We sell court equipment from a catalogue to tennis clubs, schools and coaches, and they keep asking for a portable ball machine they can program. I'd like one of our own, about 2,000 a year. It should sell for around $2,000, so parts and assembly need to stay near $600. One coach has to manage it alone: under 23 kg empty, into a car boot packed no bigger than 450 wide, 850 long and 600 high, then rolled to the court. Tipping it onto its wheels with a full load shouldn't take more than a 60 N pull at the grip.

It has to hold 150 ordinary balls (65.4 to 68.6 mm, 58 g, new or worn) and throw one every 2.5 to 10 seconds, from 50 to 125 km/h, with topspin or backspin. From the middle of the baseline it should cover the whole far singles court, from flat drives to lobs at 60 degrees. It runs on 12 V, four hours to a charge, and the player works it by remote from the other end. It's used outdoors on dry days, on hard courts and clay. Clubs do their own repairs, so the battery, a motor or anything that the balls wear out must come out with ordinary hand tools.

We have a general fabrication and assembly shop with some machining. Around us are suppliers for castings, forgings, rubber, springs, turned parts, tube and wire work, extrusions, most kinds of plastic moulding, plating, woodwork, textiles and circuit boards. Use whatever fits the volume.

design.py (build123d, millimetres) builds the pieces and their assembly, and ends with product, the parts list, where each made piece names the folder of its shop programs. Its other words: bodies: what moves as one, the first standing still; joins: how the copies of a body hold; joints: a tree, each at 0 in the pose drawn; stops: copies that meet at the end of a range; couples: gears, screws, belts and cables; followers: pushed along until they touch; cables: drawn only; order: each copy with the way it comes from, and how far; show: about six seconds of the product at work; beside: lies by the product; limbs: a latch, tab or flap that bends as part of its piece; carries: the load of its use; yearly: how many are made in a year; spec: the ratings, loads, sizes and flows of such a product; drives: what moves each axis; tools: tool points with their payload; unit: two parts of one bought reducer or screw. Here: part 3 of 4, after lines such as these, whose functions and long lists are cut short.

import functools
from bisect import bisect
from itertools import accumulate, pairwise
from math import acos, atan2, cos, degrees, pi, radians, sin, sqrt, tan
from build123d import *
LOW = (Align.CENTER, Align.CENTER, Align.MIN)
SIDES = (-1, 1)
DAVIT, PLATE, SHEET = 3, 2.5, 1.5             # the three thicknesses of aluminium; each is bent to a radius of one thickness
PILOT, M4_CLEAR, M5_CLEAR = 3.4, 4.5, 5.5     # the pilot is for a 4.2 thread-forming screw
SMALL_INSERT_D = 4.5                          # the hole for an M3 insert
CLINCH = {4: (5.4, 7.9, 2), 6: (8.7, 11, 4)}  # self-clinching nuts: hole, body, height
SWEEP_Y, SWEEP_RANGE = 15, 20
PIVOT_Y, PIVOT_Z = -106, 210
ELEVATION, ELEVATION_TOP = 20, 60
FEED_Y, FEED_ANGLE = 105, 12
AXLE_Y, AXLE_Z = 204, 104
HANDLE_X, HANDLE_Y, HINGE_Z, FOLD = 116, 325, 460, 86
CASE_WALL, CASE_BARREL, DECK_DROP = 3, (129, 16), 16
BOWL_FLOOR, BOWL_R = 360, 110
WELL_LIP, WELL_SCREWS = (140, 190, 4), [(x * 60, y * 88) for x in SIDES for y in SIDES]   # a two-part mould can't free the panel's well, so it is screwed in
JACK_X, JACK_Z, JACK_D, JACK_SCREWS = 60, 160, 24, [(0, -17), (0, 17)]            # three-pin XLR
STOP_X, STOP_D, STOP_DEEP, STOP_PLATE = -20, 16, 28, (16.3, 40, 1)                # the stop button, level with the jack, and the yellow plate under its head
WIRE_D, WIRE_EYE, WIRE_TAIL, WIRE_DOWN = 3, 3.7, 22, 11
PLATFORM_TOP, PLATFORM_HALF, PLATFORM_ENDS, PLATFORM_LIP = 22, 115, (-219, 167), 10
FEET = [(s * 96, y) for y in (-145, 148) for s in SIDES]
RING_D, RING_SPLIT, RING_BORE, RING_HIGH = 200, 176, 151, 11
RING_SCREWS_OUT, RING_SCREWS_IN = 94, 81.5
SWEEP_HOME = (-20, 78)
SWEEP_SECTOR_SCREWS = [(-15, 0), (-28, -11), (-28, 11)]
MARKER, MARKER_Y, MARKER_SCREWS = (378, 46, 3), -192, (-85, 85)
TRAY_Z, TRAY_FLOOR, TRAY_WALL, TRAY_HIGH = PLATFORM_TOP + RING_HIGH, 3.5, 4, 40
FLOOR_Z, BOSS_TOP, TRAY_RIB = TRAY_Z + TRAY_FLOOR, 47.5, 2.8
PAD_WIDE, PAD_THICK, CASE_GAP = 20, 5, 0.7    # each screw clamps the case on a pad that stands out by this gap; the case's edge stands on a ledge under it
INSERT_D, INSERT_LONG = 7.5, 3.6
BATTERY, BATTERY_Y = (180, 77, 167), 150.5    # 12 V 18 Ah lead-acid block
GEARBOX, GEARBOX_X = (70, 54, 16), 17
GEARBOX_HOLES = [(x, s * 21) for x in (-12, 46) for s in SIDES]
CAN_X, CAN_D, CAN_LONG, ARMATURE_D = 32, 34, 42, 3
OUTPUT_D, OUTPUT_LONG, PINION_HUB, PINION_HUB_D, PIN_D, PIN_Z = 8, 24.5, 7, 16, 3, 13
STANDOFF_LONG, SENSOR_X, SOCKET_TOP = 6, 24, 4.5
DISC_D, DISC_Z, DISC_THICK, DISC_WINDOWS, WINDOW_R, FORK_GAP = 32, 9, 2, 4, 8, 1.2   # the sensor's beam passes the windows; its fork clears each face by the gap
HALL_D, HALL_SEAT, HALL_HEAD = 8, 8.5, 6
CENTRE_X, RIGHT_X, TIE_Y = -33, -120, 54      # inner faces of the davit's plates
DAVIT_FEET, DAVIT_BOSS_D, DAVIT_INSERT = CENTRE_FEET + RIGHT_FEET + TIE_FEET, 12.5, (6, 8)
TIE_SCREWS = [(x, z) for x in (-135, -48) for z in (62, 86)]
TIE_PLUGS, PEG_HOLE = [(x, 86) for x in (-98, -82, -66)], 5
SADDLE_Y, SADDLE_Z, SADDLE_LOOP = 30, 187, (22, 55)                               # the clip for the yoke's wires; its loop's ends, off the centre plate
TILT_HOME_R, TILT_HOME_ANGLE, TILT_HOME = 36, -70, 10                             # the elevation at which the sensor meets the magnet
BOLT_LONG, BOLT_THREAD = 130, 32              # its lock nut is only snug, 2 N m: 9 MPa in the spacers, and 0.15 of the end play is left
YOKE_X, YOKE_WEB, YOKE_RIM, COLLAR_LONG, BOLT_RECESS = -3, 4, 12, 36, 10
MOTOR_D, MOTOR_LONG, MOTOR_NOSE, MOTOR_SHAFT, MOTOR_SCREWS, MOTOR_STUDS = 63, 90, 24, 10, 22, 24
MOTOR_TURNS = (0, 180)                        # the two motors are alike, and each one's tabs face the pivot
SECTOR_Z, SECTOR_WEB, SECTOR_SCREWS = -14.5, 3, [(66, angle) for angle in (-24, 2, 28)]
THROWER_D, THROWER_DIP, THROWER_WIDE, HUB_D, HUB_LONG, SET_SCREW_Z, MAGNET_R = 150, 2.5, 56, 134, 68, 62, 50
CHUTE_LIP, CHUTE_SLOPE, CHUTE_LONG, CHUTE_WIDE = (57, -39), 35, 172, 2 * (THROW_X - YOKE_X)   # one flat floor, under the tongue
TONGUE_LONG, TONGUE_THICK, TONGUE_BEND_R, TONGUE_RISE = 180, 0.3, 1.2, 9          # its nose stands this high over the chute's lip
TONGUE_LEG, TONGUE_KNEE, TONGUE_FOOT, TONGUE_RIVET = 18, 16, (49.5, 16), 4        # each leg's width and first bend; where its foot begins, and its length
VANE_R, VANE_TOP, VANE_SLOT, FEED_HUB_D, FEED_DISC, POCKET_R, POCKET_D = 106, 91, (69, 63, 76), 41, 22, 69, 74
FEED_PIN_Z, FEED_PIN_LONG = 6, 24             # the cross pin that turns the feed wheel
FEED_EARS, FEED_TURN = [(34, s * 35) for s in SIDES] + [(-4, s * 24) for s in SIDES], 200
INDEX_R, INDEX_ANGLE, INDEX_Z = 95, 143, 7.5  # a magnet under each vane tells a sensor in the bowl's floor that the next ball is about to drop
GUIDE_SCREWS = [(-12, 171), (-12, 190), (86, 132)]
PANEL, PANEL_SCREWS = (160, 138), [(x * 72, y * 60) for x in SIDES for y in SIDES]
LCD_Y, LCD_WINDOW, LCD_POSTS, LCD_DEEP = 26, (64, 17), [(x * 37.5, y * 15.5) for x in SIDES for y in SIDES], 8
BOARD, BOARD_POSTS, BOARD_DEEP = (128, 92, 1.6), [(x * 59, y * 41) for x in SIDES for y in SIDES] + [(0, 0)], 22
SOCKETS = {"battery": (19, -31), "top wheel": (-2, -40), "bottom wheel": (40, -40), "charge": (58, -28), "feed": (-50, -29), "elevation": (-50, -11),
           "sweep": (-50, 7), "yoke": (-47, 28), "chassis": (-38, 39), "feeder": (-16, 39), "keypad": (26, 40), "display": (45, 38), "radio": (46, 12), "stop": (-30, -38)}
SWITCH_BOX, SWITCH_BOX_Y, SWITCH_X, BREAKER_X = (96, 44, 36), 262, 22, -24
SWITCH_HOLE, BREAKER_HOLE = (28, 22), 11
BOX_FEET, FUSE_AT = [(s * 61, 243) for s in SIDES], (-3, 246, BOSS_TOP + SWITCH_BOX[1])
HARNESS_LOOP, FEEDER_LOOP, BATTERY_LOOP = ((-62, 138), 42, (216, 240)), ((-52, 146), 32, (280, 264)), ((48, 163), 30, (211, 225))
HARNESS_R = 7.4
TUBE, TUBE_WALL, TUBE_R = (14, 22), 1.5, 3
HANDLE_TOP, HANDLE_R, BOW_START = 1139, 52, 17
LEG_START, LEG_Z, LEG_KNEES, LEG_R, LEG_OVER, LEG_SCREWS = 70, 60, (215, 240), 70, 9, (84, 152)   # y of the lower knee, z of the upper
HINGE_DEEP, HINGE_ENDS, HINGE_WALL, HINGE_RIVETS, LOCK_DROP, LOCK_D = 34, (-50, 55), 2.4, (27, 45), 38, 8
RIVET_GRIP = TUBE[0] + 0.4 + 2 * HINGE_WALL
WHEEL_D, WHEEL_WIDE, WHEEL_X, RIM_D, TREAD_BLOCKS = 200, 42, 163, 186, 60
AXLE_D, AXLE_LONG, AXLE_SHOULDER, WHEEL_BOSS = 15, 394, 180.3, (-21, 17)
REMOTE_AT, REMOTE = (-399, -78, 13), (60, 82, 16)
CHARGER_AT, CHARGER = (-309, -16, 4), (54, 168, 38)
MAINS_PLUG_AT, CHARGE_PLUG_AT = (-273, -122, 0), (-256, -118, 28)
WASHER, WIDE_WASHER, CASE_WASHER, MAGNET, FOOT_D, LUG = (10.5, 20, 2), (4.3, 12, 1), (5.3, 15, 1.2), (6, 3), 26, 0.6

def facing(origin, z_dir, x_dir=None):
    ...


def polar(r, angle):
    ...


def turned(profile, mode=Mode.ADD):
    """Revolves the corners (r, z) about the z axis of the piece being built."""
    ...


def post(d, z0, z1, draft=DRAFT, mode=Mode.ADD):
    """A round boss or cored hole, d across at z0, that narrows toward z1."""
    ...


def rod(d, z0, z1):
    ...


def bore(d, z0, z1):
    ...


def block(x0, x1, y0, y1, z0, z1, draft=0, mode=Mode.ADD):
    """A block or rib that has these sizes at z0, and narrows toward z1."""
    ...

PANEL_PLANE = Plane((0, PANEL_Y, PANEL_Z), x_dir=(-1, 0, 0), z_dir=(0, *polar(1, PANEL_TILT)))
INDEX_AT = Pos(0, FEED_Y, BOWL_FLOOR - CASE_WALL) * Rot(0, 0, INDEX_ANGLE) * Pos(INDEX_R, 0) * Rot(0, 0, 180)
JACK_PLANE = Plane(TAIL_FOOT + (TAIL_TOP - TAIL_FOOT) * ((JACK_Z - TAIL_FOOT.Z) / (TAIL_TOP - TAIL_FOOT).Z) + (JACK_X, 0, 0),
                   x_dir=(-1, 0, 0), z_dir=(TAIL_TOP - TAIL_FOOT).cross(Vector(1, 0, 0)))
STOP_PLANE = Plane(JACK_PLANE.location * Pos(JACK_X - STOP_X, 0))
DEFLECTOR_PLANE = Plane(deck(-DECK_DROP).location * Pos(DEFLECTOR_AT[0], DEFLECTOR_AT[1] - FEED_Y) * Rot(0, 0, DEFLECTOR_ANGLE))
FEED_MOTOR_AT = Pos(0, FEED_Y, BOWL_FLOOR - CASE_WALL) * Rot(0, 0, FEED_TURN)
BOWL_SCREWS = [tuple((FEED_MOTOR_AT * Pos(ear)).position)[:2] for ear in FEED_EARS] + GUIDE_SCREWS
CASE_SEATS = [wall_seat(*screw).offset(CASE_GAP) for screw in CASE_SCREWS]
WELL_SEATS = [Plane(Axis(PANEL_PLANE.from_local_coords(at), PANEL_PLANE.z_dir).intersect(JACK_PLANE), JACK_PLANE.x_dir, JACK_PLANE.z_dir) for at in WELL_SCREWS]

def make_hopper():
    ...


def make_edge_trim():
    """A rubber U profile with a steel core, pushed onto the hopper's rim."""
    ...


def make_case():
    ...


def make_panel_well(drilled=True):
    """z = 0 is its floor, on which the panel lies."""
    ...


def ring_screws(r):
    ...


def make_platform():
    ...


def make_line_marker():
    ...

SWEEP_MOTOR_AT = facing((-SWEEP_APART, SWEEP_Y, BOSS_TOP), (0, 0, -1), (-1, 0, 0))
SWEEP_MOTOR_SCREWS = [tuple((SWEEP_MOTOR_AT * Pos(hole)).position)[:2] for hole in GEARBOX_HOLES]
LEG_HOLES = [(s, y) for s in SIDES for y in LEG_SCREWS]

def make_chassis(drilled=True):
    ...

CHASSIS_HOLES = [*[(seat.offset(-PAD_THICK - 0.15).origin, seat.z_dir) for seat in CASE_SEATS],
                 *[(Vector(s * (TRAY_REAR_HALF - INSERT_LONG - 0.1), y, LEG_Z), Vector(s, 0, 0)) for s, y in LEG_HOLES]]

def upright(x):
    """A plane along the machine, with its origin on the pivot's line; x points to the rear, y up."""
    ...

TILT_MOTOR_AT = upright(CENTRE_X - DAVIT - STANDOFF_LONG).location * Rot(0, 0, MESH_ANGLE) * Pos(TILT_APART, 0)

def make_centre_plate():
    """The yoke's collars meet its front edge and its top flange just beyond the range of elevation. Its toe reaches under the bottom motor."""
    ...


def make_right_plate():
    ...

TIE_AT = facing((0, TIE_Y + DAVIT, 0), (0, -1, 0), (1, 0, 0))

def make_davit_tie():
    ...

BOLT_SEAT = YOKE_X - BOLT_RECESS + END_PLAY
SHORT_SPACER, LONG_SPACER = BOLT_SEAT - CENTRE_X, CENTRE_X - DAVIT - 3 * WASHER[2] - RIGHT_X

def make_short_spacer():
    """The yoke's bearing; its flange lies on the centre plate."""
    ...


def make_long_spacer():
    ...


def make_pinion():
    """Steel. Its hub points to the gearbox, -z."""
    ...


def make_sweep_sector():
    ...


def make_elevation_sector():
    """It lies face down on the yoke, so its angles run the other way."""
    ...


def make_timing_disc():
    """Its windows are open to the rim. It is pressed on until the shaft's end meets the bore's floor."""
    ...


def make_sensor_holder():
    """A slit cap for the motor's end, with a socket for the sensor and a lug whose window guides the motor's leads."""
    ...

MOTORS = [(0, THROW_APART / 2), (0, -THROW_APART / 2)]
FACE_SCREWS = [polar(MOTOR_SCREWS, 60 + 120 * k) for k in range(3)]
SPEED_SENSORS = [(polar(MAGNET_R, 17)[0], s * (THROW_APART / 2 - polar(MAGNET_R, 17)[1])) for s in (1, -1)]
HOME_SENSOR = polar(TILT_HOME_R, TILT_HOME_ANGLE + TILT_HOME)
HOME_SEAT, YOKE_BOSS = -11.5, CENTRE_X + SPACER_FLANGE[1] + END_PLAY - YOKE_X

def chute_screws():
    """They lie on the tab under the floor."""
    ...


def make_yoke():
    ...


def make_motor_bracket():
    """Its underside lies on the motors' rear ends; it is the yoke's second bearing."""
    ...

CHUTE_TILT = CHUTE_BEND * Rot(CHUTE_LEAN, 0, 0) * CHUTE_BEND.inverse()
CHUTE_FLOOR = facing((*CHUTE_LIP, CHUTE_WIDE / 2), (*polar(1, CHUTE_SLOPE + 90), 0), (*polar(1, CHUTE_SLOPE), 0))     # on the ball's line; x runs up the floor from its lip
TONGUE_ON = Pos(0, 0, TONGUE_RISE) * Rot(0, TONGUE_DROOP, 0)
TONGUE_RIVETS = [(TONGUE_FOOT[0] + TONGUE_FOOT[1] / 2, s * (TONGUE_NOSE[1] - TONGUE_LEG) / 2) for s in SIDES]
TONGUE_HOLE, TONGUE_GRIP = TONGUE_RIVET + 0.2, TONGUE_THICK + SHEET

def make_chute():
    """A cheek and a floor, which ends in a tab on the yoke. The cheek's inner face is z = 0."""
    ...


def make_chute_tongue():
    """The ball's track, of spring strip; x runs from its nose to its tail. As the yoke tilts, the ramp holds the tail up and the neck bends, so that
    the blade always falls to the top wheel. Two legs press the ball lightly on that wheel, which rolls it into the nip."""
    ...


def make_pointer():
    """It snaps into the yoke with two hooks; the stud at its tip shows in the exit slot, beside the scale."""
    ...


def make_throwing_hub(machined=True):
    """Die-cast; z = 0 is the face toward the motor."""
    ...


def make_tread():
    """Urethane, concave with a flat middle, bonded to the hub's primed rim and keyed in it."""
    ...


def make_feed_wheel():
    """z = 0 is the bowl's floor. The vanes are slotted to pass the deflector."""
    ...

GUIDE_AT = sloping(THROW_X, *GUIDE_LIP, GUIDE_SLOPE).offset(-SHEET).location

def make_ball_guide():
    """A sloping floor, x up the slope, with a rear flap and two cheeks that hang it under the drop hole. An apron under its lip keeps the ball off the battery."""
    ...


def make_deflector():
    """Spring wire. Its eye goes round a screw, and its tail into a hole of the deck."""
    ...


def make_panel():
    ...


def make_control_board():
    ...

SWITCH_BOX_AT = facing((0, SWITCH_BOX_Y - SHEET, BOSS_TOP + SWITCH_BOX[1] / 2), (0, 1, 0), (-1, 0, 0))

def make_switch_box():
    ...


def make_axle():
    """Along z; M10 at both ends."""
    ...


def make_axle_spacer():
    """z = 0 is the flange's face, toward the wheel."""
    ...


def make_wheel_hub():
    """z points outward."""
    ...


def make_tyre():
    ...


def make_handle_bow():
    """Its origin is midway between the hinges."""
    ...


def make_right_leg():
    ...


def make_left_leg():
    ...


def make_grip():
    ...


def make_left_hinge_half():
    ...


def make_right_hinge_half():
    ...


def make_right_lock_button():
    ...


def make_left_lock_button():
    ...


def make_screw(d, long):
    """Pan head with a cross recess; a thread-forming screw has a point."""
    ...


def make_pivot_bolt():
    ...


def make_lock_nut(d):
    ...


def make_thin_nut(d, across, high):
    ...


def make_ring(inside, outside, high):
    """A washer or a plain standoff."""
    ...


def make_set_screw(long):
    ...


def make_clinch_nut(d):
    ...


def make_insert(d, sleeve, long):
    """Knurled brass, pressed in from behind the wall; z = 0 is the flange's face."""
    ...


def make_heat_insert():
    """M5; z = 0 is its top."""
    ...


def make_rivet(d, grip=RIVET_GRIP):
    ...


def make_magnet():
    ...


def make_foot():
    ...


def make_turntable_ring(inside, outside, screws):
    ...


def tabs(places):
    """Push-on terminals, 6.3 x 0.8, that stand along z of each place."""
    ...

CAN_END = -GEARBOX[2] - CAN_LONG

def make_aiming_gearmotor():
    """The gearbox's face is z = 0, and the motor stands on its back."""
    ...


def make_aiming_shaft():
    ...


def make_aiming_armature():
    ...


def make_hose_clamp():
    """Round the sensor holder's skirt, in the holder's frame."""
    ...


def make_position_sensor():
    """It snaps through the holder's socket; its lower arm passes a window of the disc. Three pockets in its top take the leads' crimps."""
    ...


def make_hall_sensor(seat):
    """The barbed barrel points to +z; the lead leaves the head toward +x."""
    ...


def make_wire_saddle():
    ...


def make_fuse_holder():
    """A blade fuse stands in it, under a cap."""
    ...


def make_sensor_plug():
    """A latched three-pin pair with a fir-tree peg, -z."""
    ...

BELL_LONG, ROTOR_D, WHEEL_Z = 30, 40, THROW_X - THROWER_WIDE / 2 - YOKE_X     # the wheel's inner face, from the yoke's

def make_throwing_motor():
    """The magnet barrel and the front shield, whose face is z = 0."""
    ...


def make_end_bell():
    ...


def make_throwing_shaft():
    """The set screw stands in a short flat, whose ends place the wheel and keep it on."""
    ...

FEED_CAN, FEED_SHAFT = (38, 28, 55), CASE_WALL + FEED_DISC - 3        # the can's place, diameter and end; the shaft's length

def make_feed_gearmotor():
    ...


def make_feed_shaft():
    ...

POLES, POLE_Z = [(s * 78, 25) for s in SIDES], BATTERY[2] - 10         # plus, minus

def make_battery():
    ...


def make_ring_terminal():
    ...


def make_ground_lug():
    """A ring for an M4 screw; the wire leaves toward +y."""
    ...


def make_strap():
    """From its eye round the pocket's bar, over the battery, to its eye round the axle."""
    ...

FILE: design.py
def make_cable_tie():
    """Round the harness, which runs along z."""
    with BuildPart() as tie:
        rod(2 * HARNESS_R + 2, -1.8, 1.8)
        block(HARNESS_R, HARNESS_R + 5, -2.3, 2.3, -2.6, 2.6)
        bore(2 * HARNESS_R, -3, 3)
    return tie.part


SWITCH_TABS, BREAKER_TABS = ([facing((s * x, 0, -deep), (0, 0, -1), (0, 1, 0)) for s in SIDES] for x, deep in ((7, 18), (5, 20)))


def make_main_switch():
    """Snaps into its cut-out; z = 0 is the box's face."""
    x, y = SWITCH_HOLE[0] / 2, SWITCH_HOLE[1] / 2
    with BuildPart() as switch:
        block(-x - 2, x + 2, -y - 1.5, y + 1.5, 0, 2, 10)
        block(0.1 - x, x - 0.1, 0.1 - y, y - 0.1, 0, -18)
        block(-x - 0.5, x + 0.5, -5, 5, -SHEET, -SHEET - 3, 12)
        block(-12, 12, -9, 9, -7, 2, mode=Mode.SUBTRACT)
        tabs(SWITCH_TABS)
    return switch.part


def make_rocker():
    with BuildPart() as rocker:
        with BuildSketch(Plane.XZ):
            Polygon((-11, -2), (0, -4), (11, -2), (11, 3), (0, 3.5), (-10, 7), align=None)
        extrude(amount=8.9, both=True)
    return rocker.part


def make_breaker():
    """Its bush passes the box from behind; z = 0 is the wall's inner face."""
    with BuildPart() as breaker:
        block(-10, 10, -14, 14, 0, -20)
        rod(10, 0, 8)
        rod(6, 8, 12)
        tabs(BREAKER_TABS)
    return breaker.part


COVER, COVER_TRAVEL = (26, 25), 26


def make_charging_jack():
    """Three-pin XLR in a flange whose rails hold the sliding cover."""
    x, y = COVER[0] / 2, COVER[1] / 2
    with BuildPart() as jack:
        with BuildSketch():
            with Locations((COVER_TRAVEL / 2, 0)):
                RectangleRounded(COVER[0] + COVER_TRAVEL + 5, 42, 4)
            with Locations(*JACK_SCREWS):
                Circle(1.6, mode=Mode.SUBTRACT)
        extrude(amount=2.5)
        block(-x - 1.5, x + COVER_TRAVEL + 1.5, -y - 1.5, y + 1.5, 2.5, 5.5)
        block(-x, x + COVER_TRAVEL, -y - 0.1, y + 0.1, 2.5, 5.5, 15, Mode.SUBTRACT)
        rod(JACK_D - 0.4, 0, -20)
        bore(19.4, -14, 2.5)
        rod(15.6, -14, 0)
        with PolarLocations(4, 3, 180, 270):
            bore(2.4, -12, 0)
        tabs(JACK_TABS)
    return jack.part


JACK_TABS = [facing((s * 4, 0, -20), (0, 0, -1), (0, 1, 0)) for s in SIDES]


def make_stop_button():
    """Latching, with a mushroom head; z = 0 is the face on its plate. The lead leaves its rear end."""
    r = STOP_D / 2
    with BuildPart() as button:
        turned([(0, -STOP_DEEP), (r - 0.3, -STOP_DEEP), (r - 0.3, -14), (r, -14), (r, 0), (11, 0), (11, 7), (15, 9), (15, 17), (12, 20), (0, 20)])
    return button.part


def make_jack_cover():
    with BuildPart() as cover:
        block(-COVER[0] / 2, COVER[0] / 2, -COVER[1] / 2, COVER[1] / 2, 2.5, 5, 15)
        for x in (-3, 0, 3):
            block(x - 0.7, x + 0.7, -7, 7, 5, 6.2)
    return cover.part


def make_keypad():
    """Eighteen shot keys in the form of a court, mode keys, arrows, test and play."""
    with BuildPart() as keypad:
        with BuildSketch():
            RectangleRounded(PANEL[0] - 28, PANEL[1] - 8, 5)
            with Locations((0, LCD_Y)):
                RectangleRounded(*LCD_WINDOW, 1.5, mode=Mode.SUBTRACT)
        extrude(amount=0.8)
        with BuildSketch(Plane.XY.offset(0.8)):
            with Locations((0, -10)):
                with GridLocations(13, 12, 6, 3):
                    Circle(4)
            with Locations((0, 50), (0, -44)):
                with GridLocations(24, 1, 5, 1):
                    RectangleRounded(18, 10, 3)
            with Locations((0, LCD_Y)):
                with GridLocations(100, 14, 2, 2):
                    Circle(5)
        extrude(amount=0.5)
    return keypad.part


def make_display():
    """A 1602 module, 80 x 36 with holes at 75 x 31, and its I2C adapter. z = 0 is the face of its board that lies on the standoffs."""
    with BuildPart() as display:
        with BuildSketch():
            Rectangle(80, 36)
            with Locations(*LCD_POSTS):
                Circle(1.45, mode=Mode.SUBTRACT)
        extrude(amount=-1.6)
        Box(70, 24, LCD_DEEP - SHEET - 0.2, align=LOW)
        block(-33, 8, 14.5, 17, -1.6, -4.1)       # the adapter's header, board, trimmer and plug
        block(-33, 8, -2, 17, -4.1, -5.7)
        block(-18, -11, 0, 7, -5.7, -11)
        block(-45, -31, 1, 11, -5.7, -8.3)
    return display.part

def make_receiver():
    with BuildPart() as receiver:
        Box(2.5, 10, 8.5, align=LOW)
        block(-6, 9, -14, 14, 8.5, 9.7)
        block(-2, 6, -8, 4, 9.7, 12)
        with Locations((2, 0)):
            bore(1.25, 8.5, 12)
    return receiver.part


def make_antenna():
    """A quarter-wave wire that hangs from the receiver, in the receiver's frame."""
    with BuildPart() as antenna:
        with BuildLine() as path:
            Line((2, 0, 8.5), (2, 0, 12))
            Spline((2, 0, 12), (20, -12, 26), (46, -62, 30), (50, -145, 44), tangents=[(0, 0, 1), (0, -1, 0.28)])
        with BuildSketch(Plane((2, 0, 8.5))):
            Circle(0.6)
        sweep(path=path.line)
    return antenna.part


def barrelled(wide, long, bulge, r):
    """A rounded outline whose long sides bulge."""
    with BuildSketch() as outline:
        with BuildLine():
            for s in SIDES:
                ThreePointArc((s * (wide / 2 - bulge), -long / 2), (s * wide / 2, 0), (s * (wide / 2 - bulge), long / 2))
                Line((bulge - wide / 2, s * long / 2), (wide / 2 - bulge, s * long / 2))
        make_face()
        fillet(outline.vertices(), r)
    return outline.sketch


def make_remote():
    with BuildPart() as remote:
        extrude(barrelled(*REMOTE[:2], 5, 9), REMOTE[2], (0, 0, 1))
        fillet(remote.edges().filter_by(Plane.XY), 4)
    return remote.part


def make_remote_keypad():
    with BuildPart() as keypad:
        extrude(barrelled(REMOTE[0] - 12, REMOTE[1] - 12, 5, 5), 0.6, (0, 0, 1))
        with Locations((0, 3, 0.6)):
            with GridLocations(9.5, 11.5, 4, 5):
                post(6.5, 0, 0.7, 30)
    return keypad.part


def make_charger():
    with BuildPart() as charger:
        extrude(barrelled(*CHARGER[:2], 4, 12), CHARGER[2], (0, 0, 1))
        fillet(charger.edges().filter_by(Plane.XY), 7)
        for s in SIDES:
            with Locations(facing((0, s * CHARGER[1] / 2, 14), (0, s, 0))):
                post(12, 0, 12, 8)
    return charger.part


def make_charger_face():
    with BuildPart() as face:
        extrude(barrelled(CHARGER[0] - 18, CHARGER[1] - 34, 3, 6), 0.6, (0, 0, 1))
        with Locations((0, -52, 0.6)):
            post(11, 0, 0.8, 30)
    return face.part


def make_mains_plug():
    """CEE 7/7; the cord enters at z = 0."""
    with BuildPart() as plug:
        turned([(0, 0), (5, 0), (7, 16), (14, 26), (18, 32), (18, 50), (0, 50)])
        with Locations(*[(s * 9.5, 0) for s in SIDES]):
            rod(4.8, 50, 69)
    return plug.part


def make_charge_plug():
    """Three-pin XLR; the cord enters at z = 0."""
    with BuildPart() as plug:
        turned([(0, 0), (3.5, 0), (5, 12), (9.5, 18), (9.5, 56), (8.2, 56), (8.2, 42), (0, 42)])
        with PolarLocations(4, 3, 180, 270):
            rod(2.4, 42, 54)
    return plug.part


def on_loop(loop, start, turn, share):
    """A place on a service loop that begins at the angle start; z runs along the wires, x outward."""
    (x, y), r, (first, last) = loop
    out = Vector(polar(1, start + turn * share))
    along = Vector(-out.Y, out.X) * (r * radians(turn)) + Vector(0, 0, last - first)
    return facing(Vector(x, y, first + (last - first) * share) + out * r, along, out)


# ---- Places
UP, DOWN, LEFT, RIGHT, REAR, FRONT = (0, 0, 1), (0, 0, -1), (1, 0, 0), (-1, 0, 0), (0, 1, 0), (0, -1, 0)    # as seen from behind the machine
OVER = Rot(180, 0, 0)
PLATFORM_Z = PLATFORM_TOP - PLATE
CENTRE_AT, RIGHT_AT = upright(CENTRE_X - DAVIT).location, upright(RIGHT_X - DAVIT).location
YOKE_AT = upright(YOKE_X).location * Rot(0, 0, -ELEVATION)
TONGUE_AT = YOKE_AT * CHUTE_FLOOR * TONGUE_ON
AIMING_AT = [SWEEP_MOTOR_AT, TILT_MOTOR_AT]
HOLDERS_AT = [at * Pos(CAN_X, 0, CAN_END) * OVER * Rot(0, 0, -90) for at in AIMING_AT]
HOME_SCREW = 16
HOME_NUTS_AT = [Pos(*SWEEP_HOME, PLATFORM_Z) * OVER, CENTRE_AT * Pos(polar(TILT_HOME_R, TILT_HOME_ANGLE)) * OVER]
HOME_SCREWS_AT = [at * Pos(0, 0, high) for at, high in zip(HOME_NUTS_AT, (8.5, 9.5))]
HALL_AT = [facing((*SWEEP_HOME, TRAY_Z + HALL_SEAT), DOWN, (-1, 0.4, 0)), YOKE_AT * Pos(*HOME_SENSOR, HOME_SEAT) * Rot(0, 180, 0),
           *[YOKE_AT * Pos(x, y, -YOKE_WEB) * Rot(0, 0, -100 if y > 0 else 100) for x, y in SPEED_SENSORS]]
INSERTS_AT = [facing(at, way) for at, way in CHASSIS_HOLES]
PLUGS_AT = [facing((x, TIE_Y + DAVIT, z), REAR, RIGHT) for x, z in TIE_PLUGS]
SHAFTS_AT = [YOKE_AT * Pos(x, y, -YOKE_WEB) for x, y in MOTORS]
MOTORS_AT = [at * Rot(0, 0, turn) for at, turn in zip(SHAFTS_AT, MOTOR_TURNS)]
THROWERS_AT = [YOKE_AT * Pos(x, y, WHEEL_Z) for x, y in MOTORS]
BRACKET_AT = YOKE_AT * Pos(0, 0, -YOKE_WEB - MOTOR_LONG) * OVER
BATTERY_AT = Pos(0, BATTERY_Y, FLOOR_Z)
TERMINALS_AT = [BATTERY_AT * Pos(x, y, POLE_Z) for x, y in POLES]
SWITCH_AT, BREAKER_AT = SWITCH_BOX_AT * Pos(-SWITCH_X, 0, SHEET), SWITCH_BOX_AT * Pos(-BREAKER_X, 0)
FEED_AT = Pos(0, FEED_Y, BOWL_FLOOR) * Rot(0, 0, FEED_ANGLE)
PANEL_AT, JACK_AT, STOP_AT, DEFLECTOR_SEAT = PANEL_PLANE.location, JACK_PLANE.location, STOP_PLANE.location, DEFLECTOR_PLANE.location
BOARD_AT = PANEL_AT * Pos(0, 0, SHEET - BOARD_DEEP) * Rot(0, 180, 0)
DISPLAY_AT = PANEL_AT * Pos(0, LCD_Y, SHEET - LCD_DEEP)
RECEIVER_AT = BOARD_AT * Pos(*SOCKETS["radio"], BOARD[2])
GROUND_LUGS_AT = [facing((TIE_SCREWS[3][0], TIE_Y + DAVIT, TIE_SCREWS[3][1]), REAR, RIGHT),
                  facing((*GUIDE_SCREWS[0], BOWL_FLOOR - CASE_WALL - SHEET - CLINCH[4][2]), DOWN, FRONT)]
CABLE_TIES_AT = [on_loop(HARNESS_LOOP, 180, -360, k / 8) for k in (0, 3, 6)]
WHEELS_AT = [facing((s * WHEEL_X, AXLE_Y, AXLE_Z), (s, 0, 0), REAR) for s in SIDES]
LOCKS_AT = [Pos(s * HANDLE_X, HANDLE_Y, HINGE_Z - LOCK_DROP) * Rot(0, 0, 90 + 90 * s) for s in SIDES]
REMOTE_ON, CHARGER_ON = (Pos(x, y) * Rot(0, 0, angle) for x, y, angle in (REMOTE_AT, CHARGER_AT))
MAINS_PLUG_ON, CHARGE_PLUG_ON = (Pos(x, y, r) * Rot(0, 0, angle) * Rot(90, 0, 0) for (x, y, angle), r in ((MAINS_PLUG_AT, 18), (CHARGE_PLUG_AT, 9.5)))


def across(x, y=PIVOT_Y, z=PIVOT_Z, way=LEFT):
    return facing((x, y, z), way, REAR)


if __name__ == "__main__":
    screw = functools.cache(make_screw)
    clinch_nut, washer, magnet = make_clinch_nut(4), make_ring(*WASHER), make_magnet()
    chassis_insert, leg_insert = make_insert(5, INSERT_D, PAD_THICK), make_insert(5, INSERT_D, INSERT_LONG)
    davit_insert, case_washer, cable_tie = make_heat_insert(), make_ring(*CASE_WASHER), make_cable_tie()
    foot, nut, hall_sensor, sensor_plug, terminal = make_foot(), make_lock_nut(10), make_hall_sensor(HALL_SEAT), make_sensor_plug(), make_ring_terminal()
    gearmotor, output, armature, pinion = make_aiming_gearmotor(), make_aiming_shaft(), make_aiming_armature(), make_pinion()
    holder, clamp, disc, position_sensor = make_sensor_holder(), make_hose_clamp(), make_timing_disc(), make_position_sensor()
    motor, bell, shaft, throwing_hub, tread = make_throwing_motor(), make_end_bell(), make_throwing_shaft(), make_throwing_hub(), make_tread()
    wheel_hub, tyre, axle_spacer = make_wheel_hub(), make_tyre(), make_axle_spacer()
    left_half, right_half, pivot_rivet, bow_rivet = make_left_hinge_half(), make_right_hinge_half(), make_rivet(5), make_rivet(4)
    large_clinch_nut, home_screw, set_screw, motor_nut = make_clinch_nut(6), make_set_screw(HOME_SCREW), make_set_screw(8), make_lock_nut(4)
    spring_pin, standoff, case_insert = make_ring(1.8, PIN_D, 16), make_ring(M4_CLEAR, 8, STANDOFF_LONG), make_insert(4, 6, CASE_WALL - 0.2)
    display_post, board_post, jam_nut = make_ring(2.5, 4.2, LCD_DEEP), make_ring(3, 4.2, BOARD_DEEP), make_thin_nut(6, 10, 3)
    ground_lug, wide_washer, small_insert = make_ground_lug(), make_ring(*WIDE_WASHER), make_insert(3, SMALL_INSERT_D, CASE_WALL - 0.2)
    tongue_rivet = make_rivet(TONGUE_RIVET, TONGUE_GRIP)
    assembly = Compound(children=[
        Pos(0, 0, PLATFORM_Z) * make_platform(),  # Platform-1
        *[Pos(x, y, PLATFORM_TOP) * large_clinch_nut for x, y in FEET],  # Foot nut
        *[Pos(x, y, PLATFORM_Z) * foot for x, y in FEET],  # Foot
        Pos(0, MARKER_Y, PLATFORM_Z - MARKER[2]) * make_line_marker(),  # Line marker-1
        *[Pos(x, MARKER_Y, PLATFORM_TOP) * clinch_nut for x in MARKER_SCREWS],  # Marker nut
        *[Pos(x, MARKER_Y, PLATFORM_Z - MARKER[2]) * OVER * screw(4, 8) for x in MARKER_SCREWS],  # Marker screw
        Pos(0, SWEEP_Y, PLATFORM_TOP) * make_sweep_sector(),  # Sweep sector-1
        *[Pos(x, y + SWEEP_Y, PLATFORM_Z) * OVER * clinch_nut for x, y in SWEEP_SECTOR_SCREWS],  # Sector nut
        *[Pos(x, y + SWEEP_Y, PLATFORM_TOP + SECTOR_WEB) * screw(4, 8) for x, y in SWEEP_SECTOR_SCREWS],  # Sweep sector screw
        *[at * large_clinch_nut for at in HOME_NUTS_AT],  # Home nut
        *[at * home_screw for at in HOME_SCREWS_AT],  # Home screw
        *[at * Pos(0, 0, CLINCH[6][2]) * jam_nut for at in HOME_NUTS_AT],  # Home jam nut
        *[at * Pos(0, 0, -HOME_SCREW - MAGNET[1]) * magnet for at in HOME_SCREWS_AT],  # Home magnet
        Pos(0, SWEEP_Y, PLATFORM_TOP) * make_turntable_ring(RING_SPLIT + 0.1, RING_D, RING_SCREWS_OUT),  # Turntable outer ring-1
        Pos(0, SWEEP_Y, PLATFORM_TOP + 2) * make_turntable_ring(RING_BORE, RING_SPLIT - 0.1, RING_SCREWS_IN),  # Turntable inner ring-1
        *[Pos(x, y, PLATFORM_Z) * OVER * screw(5, 10) for x, y in ring_screws(RING_SCREWS_OUT)],  # Outer ring screw
        *[Pos(x, y, FLOOR_Z) * screw(5, 12) for x, y in ring_screws(RING_SCREWS_IN)],  # Inner ring screw
        make_chassis(),  # Chassis-1
        *[at * chassis_insert for at in INSERTS_AT[:6]],  # Chassis insert
        *[at * leg_insert for at in INSERTS_AT[6:]],  # Leg insert
        *[Pos(x, y, BOSS_TOP) * davit_insert for x, y in DAVIT_FEET],  # Davit insert
        *[at * gearmotor for at in AIMING_AT],  # Aiming gearmotor
        *[at * output for at in AIMING_AT],  # Aiming output shaft
        *[at * Pos(CAN_X, 0) * armature for at in AIMING_AT],  # Aiming armature
        *[at * Pos(0, 0, PIN_Z + PINION_HUB / 2) * pinion for at in AIMING_AT],  # Pinion
        *[at * Pos(0, 8, PIN_Z) * Rot(90, 0, 0) * spring_pin for at in AIMING_AT],  # Spring pin
        *[at * holder for at in HOLDERS_AT],  # Sensor holder
        *[at * clamp for at in HOLDERS_AT],  # Hose clamp
        *[at * Pos(0, 0, DISC_Z) * Rot(0, 0, 180 / DISC_WINDOWS) * disc for at in HOLDERS_AT],  # Timing disc
        *[at * position_sensor for at in HOLDERS_AT],  # Position sensor
        *[at * hall_sensor for at in HALL_AT],  # Hall sensor
        *[Pos(x, y, BOSS_TOP + GEARBOX[2]) * screw(4.2, 25) for x, y in SWEEP_MOTOR_SCREWS],  # Sweep motor screw
        CENTRE_AT * make_centre_plate(),  # Centre plate-1
        RIGHT_AT * make_right_plate(),  # Right plate-1
        TIE_AT * make_davit_tie(),  # Davit tie-1
        *[facing((x, TIE_Y - DAVIT, z), FRONT) * clinch_nut for x, z in TIE_SCREWS],  # Tie nut
        *[facing((x, TIE_Y + DAVIT + LUG * (k == 3), z), REAR) * screw(4, 10) for k, (x, z) in enumerate(TIE_SCREWS)],  # Tie screw
        *[Pos(x, y, BOSS_TOP + DAVIT) * screw(5, 12) for x, y in DAVIT_FEET],  # Davit screw
        *[at * sensor_plug for at in PLUGS_AT],  # Sensor plug
        facing((CENTRE_X - DAVIT, SADDLE_Y, SADDLE_Z), RIGHT, UP) * make_wire_saddle(),  # Wire saddle-1
        *[TILT_MOTOR_AT * Pos(x, y, STANDOFF_LONG + DAVIT) * clinch_nut for x, y in GEARBOX_HOLES],  # Elevation motor nut
        *[TILT_MOTOR_AT * Pos(x, y) * standoff for x, y in GEARBOX_HOLES],  # Standoff
        *[TILT_MOTOR_AT * Pos(x, y, -GEARBOX[2]) * OVER * screw(4, 30) for x, y in GEARBOX_HOLES],  # Elevation motor screw
        YOKE_AT * make_yoke(),  # Yoke-1
        *[at * motor for at in MOTORS_AT],  # Throwing motor
        *[at * bell for at in MOTORS_AT],  # Throwing motor end bell
        *[at * shaft for at in SHAFTS_AT],  # Throwing motor shaft
        *[at * Pos(x, y, YOKE_WEB) * screw(4, 12) for at in MOTORS_AT for x, y in FACE_SCREWS],  # Throwing motor screw
        BRACKET_AT * make_motor_bracket(),  # Motor bracket-1
        *[BRACKET_AT * Pos(x + s * MOTOR_STUDS, y, 3) * motor_nut for x, y in MOTORS for s in SIDES],  # Bracket nut
        YOKE_AT * Pos(0, 0, SECTOR_Z) * OVER * make_elevation_sector(),  # Elevation sector-1
        *[YOKE_AT * Pos(*polar(*at), SECTOR_Z - SECTOR_WEB) * OVER * screw(4.2, 13) for at in SECTOR_SCREWS],  # Elevation sector screw
        YOKE_AT * Pos(0, 0, CHUTE_WIDE) * CHUTE_TILT * make_chute(),  # Chute-1
        *[YOKE_AT * Pos(x, y, SHEET) * screw(4.2, 13) for x, y in chute_screws()],  # Chute screw
        TONGUE_AT * make_chute_tongue(),  # Chute tongue-1
        *[YOKE_AT * CHUTE_FLOOR * Pos(x, y, TONGUE_THICK) * tongue_rivet for x, y in TONGUE_RIVETS],  # Tongue rivet
        YOKE_AT * Pos(0, 0, -YOKE_RIM) * make_pointer(),  # Pointer-1
        across(CENTRE_X) * make_short_spacer(),  # Short spacer-1
        across(RIGHT_X) * make_long_spacer(),  # Long spacer-1
        *[across(RIGHT_X + LONG_SPACER + k * WASHER[2]) * washer for k in range(3)],  # Shim washer
        *[across(x) * washer for x in (BOLT_SEAT, RIGHT_X - DAVIT - WASHER[2])],  # Pivot washer
        across(BOLT_SEAT + WASHER[2]) * make_pivot_bolt(),  # Pivot bolt-1
        across(RIGHT_X - DAVIT - WASHER[2], way=RIGHT) * nut,  # Pivot nut-1
        *[at * throwing_hub for at in THROWERS_AT],  # Throwing hub
        *[at * tread for at in THROWERS_AT],  # Tread
        *[at * Pos(s * MAGNET_R, 0) * magnet for at in THROWERS_AT for s in SIDES],  # Wheel magnet
        *[at * facing((-MOTOR_SHAFT / 2 - 7, 0, SET_SCREW_Z), (-1, 0, 0)) * set_screw for at in THROWERS_AT],  # Wheel set screw
        BATTERY_AT * make_battery(),  # Battery-1
        make_strap(),  # Battery strap-1
        *[at * terminal for at in TERMINALS_AT],  # Ring terminal
        *[at * Pos(0, 0, 1) * screw(5, 10) for at in TERMINALS_AT],  # Terminal screw
        SWITCH_BOX_AT * make_switch_box(),  # Switch box-1
        *[Pos(x, y, BOSS_TOP + SHEET) * screw(4.2, 13) for x, y in BOX_FEET],  # Switch box screw
        SWITCH_AT * make_main_switch(),  # Main switch-1
        SWITCH_AT * make_rocker(),  # Main switch rocker-1
        BREAKER_AT * make_breaker(),  # Breaker-1
        BREAKER_AT * Pos(0, 0, SHEET) * make_thin_nut(10, 14, 3),  # Breaker nut-1
        Pos(FUSE_AT) * make_fuse_holder(),  # Fuse holder-1
        make_case(),  # Case-1
        *[seat.offset(CASE_WALL).location * case_washer for seat in CASE_SEATS],  # Case washer
        *[seat.offset(CASE_WALL + CASE_WASHER[2]).location * screw(5, 12) for seat in CASE_SEATS],  # Case screw
        PANEL_AT * make_panel_well(),  # Panel well-1
        *[seat.offset(-CASE_WALL - WELL_LIP[2]).location * small_insert for seat in WELL_SEATS],  # Well insert
        *[seat.location * screw(3, 10) for seat in WELL_SEATS],  # Well screw
        *[at * Pos(0, 0, -CASE_WALL) * case_insert for at in [*(PANEL_AT * Pos(x, y) for x, y in PANEL_SCREWS), DEFLECTOR_SEAT]],  # Case insert
        FEED_MOTOR_AT * make_feed_gearmotor(),  # Feed gearmotor-1
        FEED_AT * Pos(0, 0, -CASE_WALL) * make_feed_shaft(),  # Feed shaft-1
        FEED_AT * facing((-FEED_PIN_LONG / 2, 0, FEED_PIN_Z), (1, 0, 0)) * make_ring(1.8, PIN_D, FEED_PIN_LONG),  # Feed pin-1
        FEED_AT * make_feed_wheel(),  # Feed wheel-1
        FEED_AT * Pos(0, 0, FEED_DISC) * screw(4, 10),  # Feed wheel screw-1
        *[FEED_AT * Pos(*polar(INDEX_R, 45 + 90 * k), INDEX_Z) * magnet for k in range(4)],  # Index magnet
        INDEX_AT * make_hall_sensor(CASE_WALL + 0.2),  # Index sensor-1
        GUIDE_AT * make_ball_guide(),  # Ball guide-1
        *[Pos(x, y, BOWL_FLOOR - CASE_WALL - SHEET) * OVER * clinch_nut for x, y in GUIDE_SCREWS],  # Guide nut
        *[Pos(x, y, BOWL_FLOOR) * screw(4, 10) for x, y in BOWL_SCREWS],  # Bowl screw
        *[DEFLECTOR_SEAT * Pos(0, 0, z) * wide_washer for z in (0, WIDE_WASHER[2] + WIRE_D)],  # Deflector washer
        DEFLECTOR_SEAT * Pos(0, 0, WIDE_WASHER[2]) * make_deflector(),  # Deflector-1
        DEFLECTOR_SEAT * Pos(0, 0, 2 * WIDE_WASHER[2] + WIRE_D) * screw(4, 12),  # Deflector screw-1
        JACK_AT * make_charging_jack(),  # Charging jack-1
        JACK_AT * make_jack_cover(),  # Jack cover-1
        *[JACK_AT * Pos(x, y, -CASE_WALL) * small_insert for x, y in JACK_SCREWS],  # Jack insert
        *[JACK_AT * Pos(x, y, 2.5) * screw(3, 10) for x, y in JACK_SCREWS],  # Jack screw
        STOP_AT * make_ring(*STOP_PLATE),  # Stop plate-1
        STOP_AT * Pos(0, 0, STOP_PLATE[2]) * make_stop_button(),  # Stop button-1
        STOP_AT * Pos(0, 0, -CASE_WALL) * OVER * make_thin_nut(STOP_D, 20, 3),  # Stop nut-1
        PANEL_AT * make_panel(),  # Panel-1
        *[PANEL_AT * Pos(x, y, SHEET) * screw(4, 10) for x, y in PANEL_SCREWS],  # Panel screw
        PANEL_AT * Pos(0, 0, SHEET) * make_keypad(),  # Keypad-1
        *[PANEL_AT * Pos(x, y + LCD_Y, SHEET) * OVER * display_post for x, y in LCD_POSTS],  # Display standoff
        DISPLAY_AT * make_display(),  # Display-1
        *[DISPLAY_AT * Pos(x, y, -1.6) * OVER * screw(2.5, 6) for x, y in LCD_POSTS],  # Display screw
        *[PANEL_AT * Pos(x, y, SHEET) * OVER * board_post for x, y in BOARD_POSTS],  # Board standoff
        BOARD_AT * make_control_board(),  # Control board-1
        *[BOARD_AT * Pos(x, y, BOARD[2]) * screw(3, 6) for x, y in BOARD_POSTS],  # Board screw
        *[at * cable_tie for at in CABLE_TIES_AT],  # Cable tie
        *[at * ground_lug for at in GROUND_LUGS_AT],  # Ground lug
        GROUND_LUGS_AT[1] * Pos(0, 0, LUG) * make_thin_nut(4, 7, 2),  # Ground nut-1
        RECEIVER_AT * make_receiver(),  # Radio receiver-1
        RECEIVER_AT * make_antenna(),  # Antenna-1
        across(0, AXLE_Y, AXLE_Z) * make_axle(),  # Axle-1
        *[at * Pos(0, 0, WHEEL_BOSS[0] - 0.3) * OVER * axle_spacer for at in WHEELS_AT],  # Axle spacer
        *[at * wheel_hub for at in WHEELS_AT],  # Wheel hub
        *[at * tyre for at in WHEELS_AT],  # Tyre
        *[at * Pos(0, 0, AXLE_SHOULDER - WHEEL_X) * washer for at in WHEELS_AT],  # Axle washer
        *[at * Pos(0, 0, AXLE_SHOULDER - WHEEL_X + WASHER[2]) * nut for at in WHEELS_AT],  # Axle nut
        Pos(-HANDLE_X, 0) * make_right_leg(),  # Right leg-1
        Pos(HANDLE_X, 0) * make_left_leg(),  # Left leg-1
        *[across(s * (HANDLE_X - TUBE[0] / 2 + TUBE_WALL), y, LEG_Z, (s, 0, 0)) * screw(5, 10) for s, y in LEG_HOLES],  # Leg screw
        LOCKS_AT[0] * make_right_lock_button(),  # Right lock button-1
        LOCKS_AT[1] * make_left_lock_button(),  # Left lock button-1
        Pos(0, HANDLE_Y, HINGE_Z) * make_handle_bow(),  # Handle bow-1
        facing((0, HANDLE_Y, HANDLE_TOP), LEFT, UP) * make_grip(),  # Grip-1
        *[across(s * HANDLE_X, HANDLE_Y, HINGE_Z) * left_half for s in SIDES],  # Left hinge half
        *[facing((s * HANDLE_X, HANDLE_Y, HINGE_Z), RIGHT, FRONT) * right_half for s in SIDES],  # Right hinge half
        *[across(s * HANDLE_X + RIVET_GRIP / 2, HANDLE_Y, HINGE_Z + z) * bow_rivet for s in SIDES for z in HINGE_RIVETS],  # Bow rivet
        *[across(s * HANDLE_X + RIVET_GRIP / 2, HANDLE_Y, HINGE_Z) * pivot_rivet for s in SIDES],  # Hinge rivet
        make_hopper(),  # Hopper-1
        make_edge_trim(),  # Edge trim-1
        REMOTE_ON * make_remote(),  # Remote-1
        REMOTE_ON * Pos(0, 0, REMOTE[2]) * make_remote_keypad(),  # Remote keypad-1
        CHARGER_ON * make_charger(),  # Charger-1
        CHARGER_ON * Pos(0, 0, CHARGER[2]) * make_charger_face(),  # Charger face-1
        MAINS_PLUG_ON * make_mains_plug(),  # Mains plug-1
        CHARGE_PLUG_ON * make_charge_plug(),  # Charge plug-1
    ])


# ---- Pieces
def xyz(vector):
    return [round(v, 3) for v in Vector(vector)]


def made(material, finish, *names, **more):
    return {name: {"folder": name.lower().replace(" ", "_"), "material": material, "finish": finish, **more} for name in names}


def standard(size, *names, **more):
    return {name: {"bought": size, **more} for name in names}


def unit(name, material, finish, grams, **more):
    return {"bought": name, "material": material, "finish": finish, "grams": grams, **more}


def thread(d, pitch, z0, z1, places=((0, 0),), male=False):
    return [{"male": male, "d": d, "pitch": pitch, "from": [x, y, z0], "to": [x, y, z1]} for x, y in places]


LOCKED = " with nylon locking patch"
GEARMOTOR = "12 V 8 W DC motor with knurled tail shaft and 300:1 spur gearbox, 20 rpm, 1.2 N m"
FEEDER = "12 V 6 W DC motor with 600:1 spur gearbox, 8 rpm, 3 N m"
THROWING_MOTOR = "12 V 115 W brushed DC motor on two ball bearings, 5400 rpm, 0.2 N m"
TURNTABLE, SWITCH, JACK = "ball turntable bearing 200 x 151 x 11", "rocker switch 12 V 40 A", "3-pin XLR charging jack with sliding cover"
TRANSMITTER, BATTERY_CHARGER = "20-function radio remote control", "lead-acid battery charger 12 V 5 A, with its cords and plugs"
PIECES = {
    **made("HDPE", "#c8202c plastic", "Case"),    # a mould-in graphic beside the exit slot, on the side without the scale, warns of the wheels
    **made("ABS", "#c8202c plastic", "Panel well"),
    **made("HDPE", "white plastic", "Hopper"),
    **made("PP-GF30", "grey plastic", "Chassis"),
    **made("PA6-GF30", "light grey plastic", "Yoke", "Motor bracket", "Left hinge half", "Right hinge half"),
    **made("PA6", "white plastic", "Sensor holder"),
    **made("free-cutting steel 11SMnPb30", "zinc steel", "Pinion"),
    **made("acetal (POM)", "white plastic", "Sweep sector", "Elevation sector", "Short spacer", "Long spacer"),

    **made("acetal (POM)", "grey plastic", "Axle spacer"),
    **made("acetal (POM)", "light grey plastic", "Right lock button", "Left lock button", flexible=True),
    **made("ABS", "white plastic", "Line marker", "Pointer", "Timing disc"),
    **made("PA6-GF30", "black plastic", "Feed wheel"),
    **made("PP", "black plastic", "Wheel hub"),
    **made("TPE", "black rubber", "Tyre"),
    **made("TPU", "#1d2b47 plastic", "Tread"),     # each wheel's balancing holes are opened on the balancing machine, and drawn as first drilled
    **made("foam", "black rubber", "Grip"),
    **made("aluminium A380", "aluminium", "Throwing hub", threads=[{"male": False, "d": 6, "pitch": 1, "from": [-11, 0, SET_SCREW_Z], "to": [-5, 0, SET_SCREW_Z]}]),
    **made("aluminium 5052-H32", "aluminium", "Platform", "Centre plate", "Right plate", "Davit tie", "Chute", "Ball guide", "Panel", "Switch box"),
    **made("aluminium 6063-T6", "aluminium", "Handle bow", "Right leg", "Left leg"),
    **made("steel C45", "zinc steel", "Axle"),
    **made("stainless spring steel 301", "stainless steel", "Deflector"),
    **made("stainless spring steel 301", "stainless steel", "Chute tongue", flexible=True),
    **made("FR4", "green", "Control board"),
    **standard("CLINCH M4", "Marker nut", "Sector nut", "Tie nut", "Elevation motor nut", "Guide nut"),
    **standard("CLINCH M6", "Foot nut", "Home nut"),
    **standard("ISO7045 M2.5x6" + LOCKED, "Display screw"),
    **standard("ISO7045 M3x6" + LOCKED, "Board screw"),
    **standard("ISO7045 M3x10" + LOCKED, "Jack screw", "Well screw"),
    **standard("ISO7045 M4x8" + LOCKED, "Marker screw", "Sweep sector screw"),
    **standard("ISO7045 M4x10" + LOCKED, "Tie screw"),
    **standard("ISO7045 M4x10" + LOCKED, "Feed wheel screw", "Bowl screw", "Panel screw", finish="blackened steel"),
    **standard("ISO7045 M4x12" + LOCKED, "Throwing motor screw", "Deflector screw"),
    **standard("ISO7045 M4x30" + LOCKED, "Elevation motor screw"),
    **standard("ISO7045 M5x10" + LOCKED, "Outer ring screw", "Terminal screw", "Leg screw"),
    **standard("ISO7045 M5x12" + LOCKED, "Inner ring screw", "Case screw", "Davit screw"),
    **standard(f"INSERT M5x{DAVIT_INSERT[1]}", "Davit insert"),
    **standard("TAPPING 4.2x13", "Elevation sector screw", "Chute screw", "Switch box screw"),
    **standard("TAPPING 4.2x25", "Sweep motor screw"),
    **standard("ISO4026 M6x8" + LOCKED, "Wheel set screw"),
    **standard(f"ISO4026 M6x{HOME_SCREW}", "Home screw"),
    **standard("ISO4035 M6", "Home jam nut"),
    **standard("ISO4035 M4", "Ground nut"),
    **standard("ISO7089 M10", "Shim washer", "Pivot washer", "Axle washer"),
    **standard("ISO7040 M10", "Pivot nut", "Axle nut"),
    **standard("ISO10511 M4", "Bracket nut"),
    **standard(f"STANDOFF M2.5x{LCD_DEEP}", "Display standoff"),
    **standard(f"STANDOFF M3x{BOARD_DEEP}", "Board standoff"),
    **standard(f"RIVET 4x{RIVET_GRIP:g}", "Bow rivet"),
    **standard(f"RIVET 5x{RIVET_GRIP:g}", "Hinge rivet"),
    **standard(f"RIVET {TONGUE_RIVET}x{TONGUE_GRIP:g}", "Tongue rivet"),
    **standard("MAGNET 6x3", "Home magnet", "Wheel magnet", "Index magnet"),
    "Pivot bolt": unit(f"ISO 4014 hexagon bolt M10 x {BOLT_LONG}, 8.8, with a plain shank", "steel", "zinc steel", 91,
                       threads=thread(10, 1.5, BOLT_THREAD - BOLT_LONG, -BOLT_LONG, male=True)),
    "Foot": unit("rubber foot 26 x 19.5 with M6 stud", "rubber", "black rubber", 14, threads=thread(6, 1, 0, 8, male=True)),
    "Turntable outer ring": unit(TURNTABLE, "aluminium", "aluminium", 190, threads=thread(5, 0.8, 0, RING_HIGH - 2, [polar(RING_SCREWS_OUT, 45 + 90 * k) for k in range(4)])),
    "Turntable inner ring": unit(TURNTABLE, "aluminium", "aluminium", 170, threads=thread(5, 0.8, RING_HIGH - 2, 0, [polar(RING_SCREWS_IN, 45 + 90 * k) for k in range(4)])),
    **{name: unit(f"knurled flanged press-in insert M5 x {long:.1f}", "brass", "brass", 3, threads=thread(5, 0.8, long, -4))
       for name, long in (("Chassis insert", PAD_THICK), ("Leg insert", INSERT_LONG))},
    "Case insert": unit("knurled flanged press-in insert M4", "brass", "brass", 2, threads=thread(4, 0.7, CASE_WALL - 0.2, -4)),
    **{name: unit("knurled flanged press-in insert M3", "brass", "brass", 2, threads=thread(3, 0.5, CASE_WALL - 0.2, -4)) for name in ("Well insert", "Jack insert")},
    "Aiming gearmotor": unit(GEARMOTOR, "steel", "zinc steel", 250),
    "Aiming output shaft": unit(GEARMOTOR, "steel", "steel", 35),
    "Aiming armature": unit(GEARMOTOR, "steel", "steel", 40),
    "Spring pin": unit("ISO 8752 spring pin 3 x 16", "spring steel", "blackened steel", 0.6),
    "Feed pin": unit(f"ISO 8752 spring pin 3 x {FEED_PIN_LONG}", "spring steel", "blackened steel", 0.9),
    "Deflector washer": unit("ISO 7093 wide washer 4.3 x 12 x 1", "stainless steel", "stainless steel", 0.8),
    "Case washer": unit("ISO 7093 wide washer 5.3 x 15 x 1.2", "steel", "zinc steel", 1.5),
    "Hose clamp": unit("worm-drive hose clamp 25-40 x 9", "stainless steel", "stainless steel", 13),
    "Position sensor": unit("snap-in slotted photo-interrupter 5 V with Schmitt-trigger output, three wires", "PBT", "#e6dfc4 plastic", 2),
    "Hall sensor": unit("Hall switch 5 V in a snap-in barrel, three wires", "PBT", "black plastic", 2),
    "Index sensor": unit("Hall switch 5 V in a snap-in barrel for 3 mm walls, three wires", "PBT", "black plastic", 2),
    "Cable tie": unit("cable tie 3.6 x 100", "PA6", "white plastic", 0.4, flexible=True),
    "Sensor plug": unit("three-pin latching connector pair with a fir-tree peg", "PA6", "black plastic", 2),
    "Wire saddle": unit("snap-in wire saddle on a 20 mm stem", "PA6", "white plastic", 2),
    "Fuse holder": unit("in-line holder with 7.5 A blade fuse, cap and fir-tree peg", "PA6", "black plastic", 9),
    "Standoff": unit("nylon spacer 4.5 x 8 x 6", "PA6", "white plastic", 0.3),
    "Throwing motor": unit(THROWING_MOTOR, "steel", "black paint", 520, threads=thread(4, 0.7, 0, -10, FACE_SCREWS)),
    "Throwing motor end bell": unit(THROWING_MOTOR, "aluminium", "aluminium", 150,
                                    threads=thread(4, 0.7, -MOTOR_LONG, -MOTOR_LONG - 10, [(s * MOTOR_STUDS, 0) for s in SIDES], True)),
    "Throwing motor shaft": unit(THROWING_MOTOR, "steel", "steel", 450),
    "Feed gearmotor": unit(FEEDER, "zinc", "zinc steel", 250, threads=thread(4, 0.7, 0, -7, FEED_EARS)),
    "Feed shaft": unit(FEEDER, "steel", "steel", 11, threads=thread(4, 0.7, FEED_SHAFT, FEED_SHAFT - 10)),
    "Battery": unit("sealed AGM lead-acid battery 12 V 18 Ah, 180 x 77 x 167", "ABS", "dark grey plastic", 5500, threads=thread(5, 0.8, POLE_Z, POLE_Z - 11, POLES)),
    "Battery strap": unit("hook-and-loop webbing strap 38 mm, turned back on itself at each end", "fabric", "black fabric", 20, flexible=True),
    "Ring terminal": unit("crimp ring terminal M5, 4 mm2", "copper", "tin", 2),
    "Ground lug": unit("crimp ring terminal M4, 0.75 mm2", "copper", "tin", 0.5),
    "Main switch": unit(SWITCH, "PA6", "black plastic", 12),
    "Main switch rocker": unit(SWITCH, "PA6", "red plastic", 2),
    "Breaker": unit("thermal circuit breaker 12 V 30 A, push to reset", "PBT", "black plastic", 16, threads=thread(10, 0.75, 0, 8, male=True)),
    "Breaker nut": unit("panel nut M10 x 0.75", "brass", "nickel", 2, threads=thread(10, 0.75, 0, 3)),
    "Stop plate": unit("yellow plate 40 x 1 for a 16 mm stop button", "PA6", "yellow plastic", 1.2),
    "Stop button": unit("latching stop button with 30 mm head and lead, twist to release, for 16 mm holes, normally closed", "PA6", "red plastic", 20,
                        threads=thread(STOP_D, 1, 0, -14, male=True)),
    "Stop nut": unit("panel nut M16 x 1", "brass", "nickel", 4, threads=thread(STOP_D, 1, 0, 3)),
    "Charging jack": unit(JACK, "PA6", "black plastic", 20),
    "Jack cover": unit(JACK, "PA6", "black plastic", 2),
    "Keypad": unit("self-adhesive membrane keypad, 32 keys", "PET", "dark grey plastic", 18),
    "Display": unit("16 x 2 character LCD module 5 V with I2C adapter and 2.9 mm holes", "glass", "#5f7f5a plastic", 36),
    "Radio receiver": unit("433 MHz radio receiver module 5 V", "FR4", "green plastic", 3),
    "Antenna": unit("insulated stranded antenna wire, 173 mm", "copper", "black plastic", 1, flexible=True),
    "Edge trim": unit("clip-on rubber edge trim with a steel core, for 2.5 mm panels", "rubber", "black rubber", 70),
    "Remote": unit(TRANSMITTER, "ABS", "black plastic", 50),
    "Remote keypad": unit(TRANSMITTER, "PET", "white plastic", 3),
    "Charger": unit(BATTERY_CHARGER, "ABS", "#9a9c9e plastic", 450),
    "Charger face": unit(BATTERY_CHARGER, "PC", "black plastic", 4),
    "Mains plug": unit("moulded mains plug CEE 7/7", "PVC", "black plastic", 40),
    "Charge plug": unit("3-pin XLR plug", "zinc", "black paint", 35),
}


# ---- Order of assembly
def copies(name, *numbers):
    return [f"{name}-{k}" for k in numbers or (1,)]


def every(name, count):
    return copies(name, *range(1, count + 1))


def put(names, way=None, travel=40, **more):
    return {"put": names, **({"from": xyz(way), "travel": travel} if way else {}), **more}


def group(name, steps, way=None, travel=200):
    return [{"group": name, "steps": steps}, put([f"@{name}"], way, travel)]


def members(steps):
    return [name for step in steps for name in (members(step["steps"]) if "group" in step else step["put"]) if name[0] != "@"]


def way_of(place, z=1):
    return Plane(place).z_dir * z


def aiming_motor(k):
    out = way_of(HOLDERS_AT[k - 1])
    return [put(copies("Aiming gearmotor", k) + copies("Aiming output shaft", k) + copies("Aiming armature", k)),
            *group(f"sensor holder {k}", [put(copies("Sensor holder", k)), put(copies("Hose clamp", k), -out, 20)], out),
            put(copies("Timing disc", k), out, 15), put(copies("Position sensor", k), out, 20)]


def pinned_pinion(k):
    return [put(copies("Pinion", k), way_of(AIMING_AT[k - 1]), 20), put(copies("Spring pin", k), Plane(AIMING_AT[k - 1]).y_dir, 18)]


def home_magnet(k):
    out = way_of(HOME_NUTS_AT[k - 1])
    return [put(copies("Home nut", k), out), put(copies("Home screw", k), out), put(copies("Home jam nut", k), out), put(copies("Home magnet", k), -out)]


def throwing_wheel(k):
    return [*group(f"throwing wheel {k}", [put(copies("Throwing hub", k)), put(copies("Tread", k), in_place="poured"),     # moulded on
                                           put(copies("Wheel magnet", 2 * k - 1, 2 * k), RIGHT)], LEFT, 90),
            put(copies("Wheel set screw", k), -Plane(YOKE_AT).x_dir, 15)]


def transport_side(k):
    out = way_of(WHEELS_AT[k - 1])
    return [*group(f"transport wheel {k}", [put(copies("Wheel hub", k)), put(copies("Tyre", k), in_place="poured")], out, 70),   # moulded on
            put(copies("Axle washer", k), out), put(copies("Axle nut", k), out)]


THROW_WAY, PANEL_OUT, DECK_UP = -Plane(YOKE_AT).x_dir, PANEL_PLANE.z_dir, DEFLECTOR_PLANE.z_dir
CHUTE_UP = way_of(YOKE_AT * CHUTE_FLOOR)
PLATFORM_STEPS = [
    put(["Platform-1"]), put(every("Foot nut", 4) + every("Marker nut", 2), UP), put(every("Sector nut", 3), DOWN), *home_magnet(1),
    put(["Line marker-1"], DOWN), put(every("Marker screw", 2), DOWN), put(every("Foot", 4), DOWN),
    put(["Sweep sector-1"], UP), put(every("Sweep sector screw", 3), UP),
    put(["Turntable outer ring-1", "Turntable inner ring-1"], UP), put(every("Outer ring screw", 4), DOWN)]
INSERTS = every("Chassis insert", 6) + every("Leg insert", 4)
CHASSIS_STEPS = [
    *group("chassis", [put(["Chassis-1"]), *[put([name], -way, 6) for name, (_, way) in zip(INSERTS, CHASSIS_HOLES)], put(every("Davit insert", len(DAVIT_FEET)), UP, 12),
                        put(["Hall sensor-1"], UP)], UP),
    put(every("Inner ring screw", 4), UP),
    *group("sweep drive", aiming_motor(1) + pinned_pinion(1), UP), put(every("Sweep motor screw", 4), UP, 100),
    *group("davit", [put(["Centre plate-1"]), put(every("Elevation motor nut", 4), LEFT), put(copies("Tie nut", 3, 4), FRONT), *home_magnet(2),
                     put(every("Standoff", 4), RIGHT), *group("elevation drive", aiming_motor(2), RIGHT), put(every("Elevation motor screw", 4), RIGHT, 100),
                     *pinned_pinion(2),
                     put(["Davit tie-1"], REAR), put(["Ground lug-1"], REAR), put(copies("Tie screw", 3, 4), REAR),
                     *group("right plate", [put(["Right plate-1"]), put(copies("Tie nut", 1, 2), FRONT)], RIGHT), put(copies("Tie screw", 1, 2), REAR)], UP),
    put(every("Davit screw", len(DAVIT_FEET)), UP, 200), put(every("Sensor plug", 3), REAR, 15), put(["Wire saddle-1"], RIGHT, 15)]
YOKE_STEPS = [
    put(["Yoke-1"]), put(["Short spacer-1"], RIGHT), put(["Hall sensor-2"], LEFT), put(copies("Hall sensor", 3, 4), RIGHT),
    put(["Elevation sector-1"], RIGHT), put(every("Elevation sector screw", 3), RIGHT), put(["Pointer-1"], RIGHT),
    *[put(copies("Throwing motor", k) + copies("Throwing motor end bell", k) + copies("Throwing motor shaft", k), RIGHT, 130) for k in (1, 2)],
    put(every("Throwing motor screw", 6), LEFT), put(["Motor bracket-1"], RIGHT), put(every("Bracket nut", 4), RIGHT), put(["Long spacer-1"], RIGHT, 90),
    *group("chute", [put(["Chute-1"]), put(["Chute tongue-1"], CHUTE_UP), put(every("Tongue rivet", 2), CHUTE_UP)], LEFT, 100), put(every("Chute screw", 3), LEFT, 14)]
HEAD_STEPS = [
    *group("yoke", YOKE_STEPS, THROW_WAY, 400), *[put([name], THROW_WAY) for name in every("Shim washer", 3)],
    put(["Pivot washer-1"], LEFT), put(["Pivot bolt-1"], LEFT, 150), put(["Pivot washer-2"], RIGHT), put(["Pivot nut-1"], RIGHT), *throwing_wheel(1),
    *throwing_wheel(2)]
LEGS, BUTTONS = ["Right leg-1", "Left leg-1"], ["Right lock button-1", "Left lock button-1"]
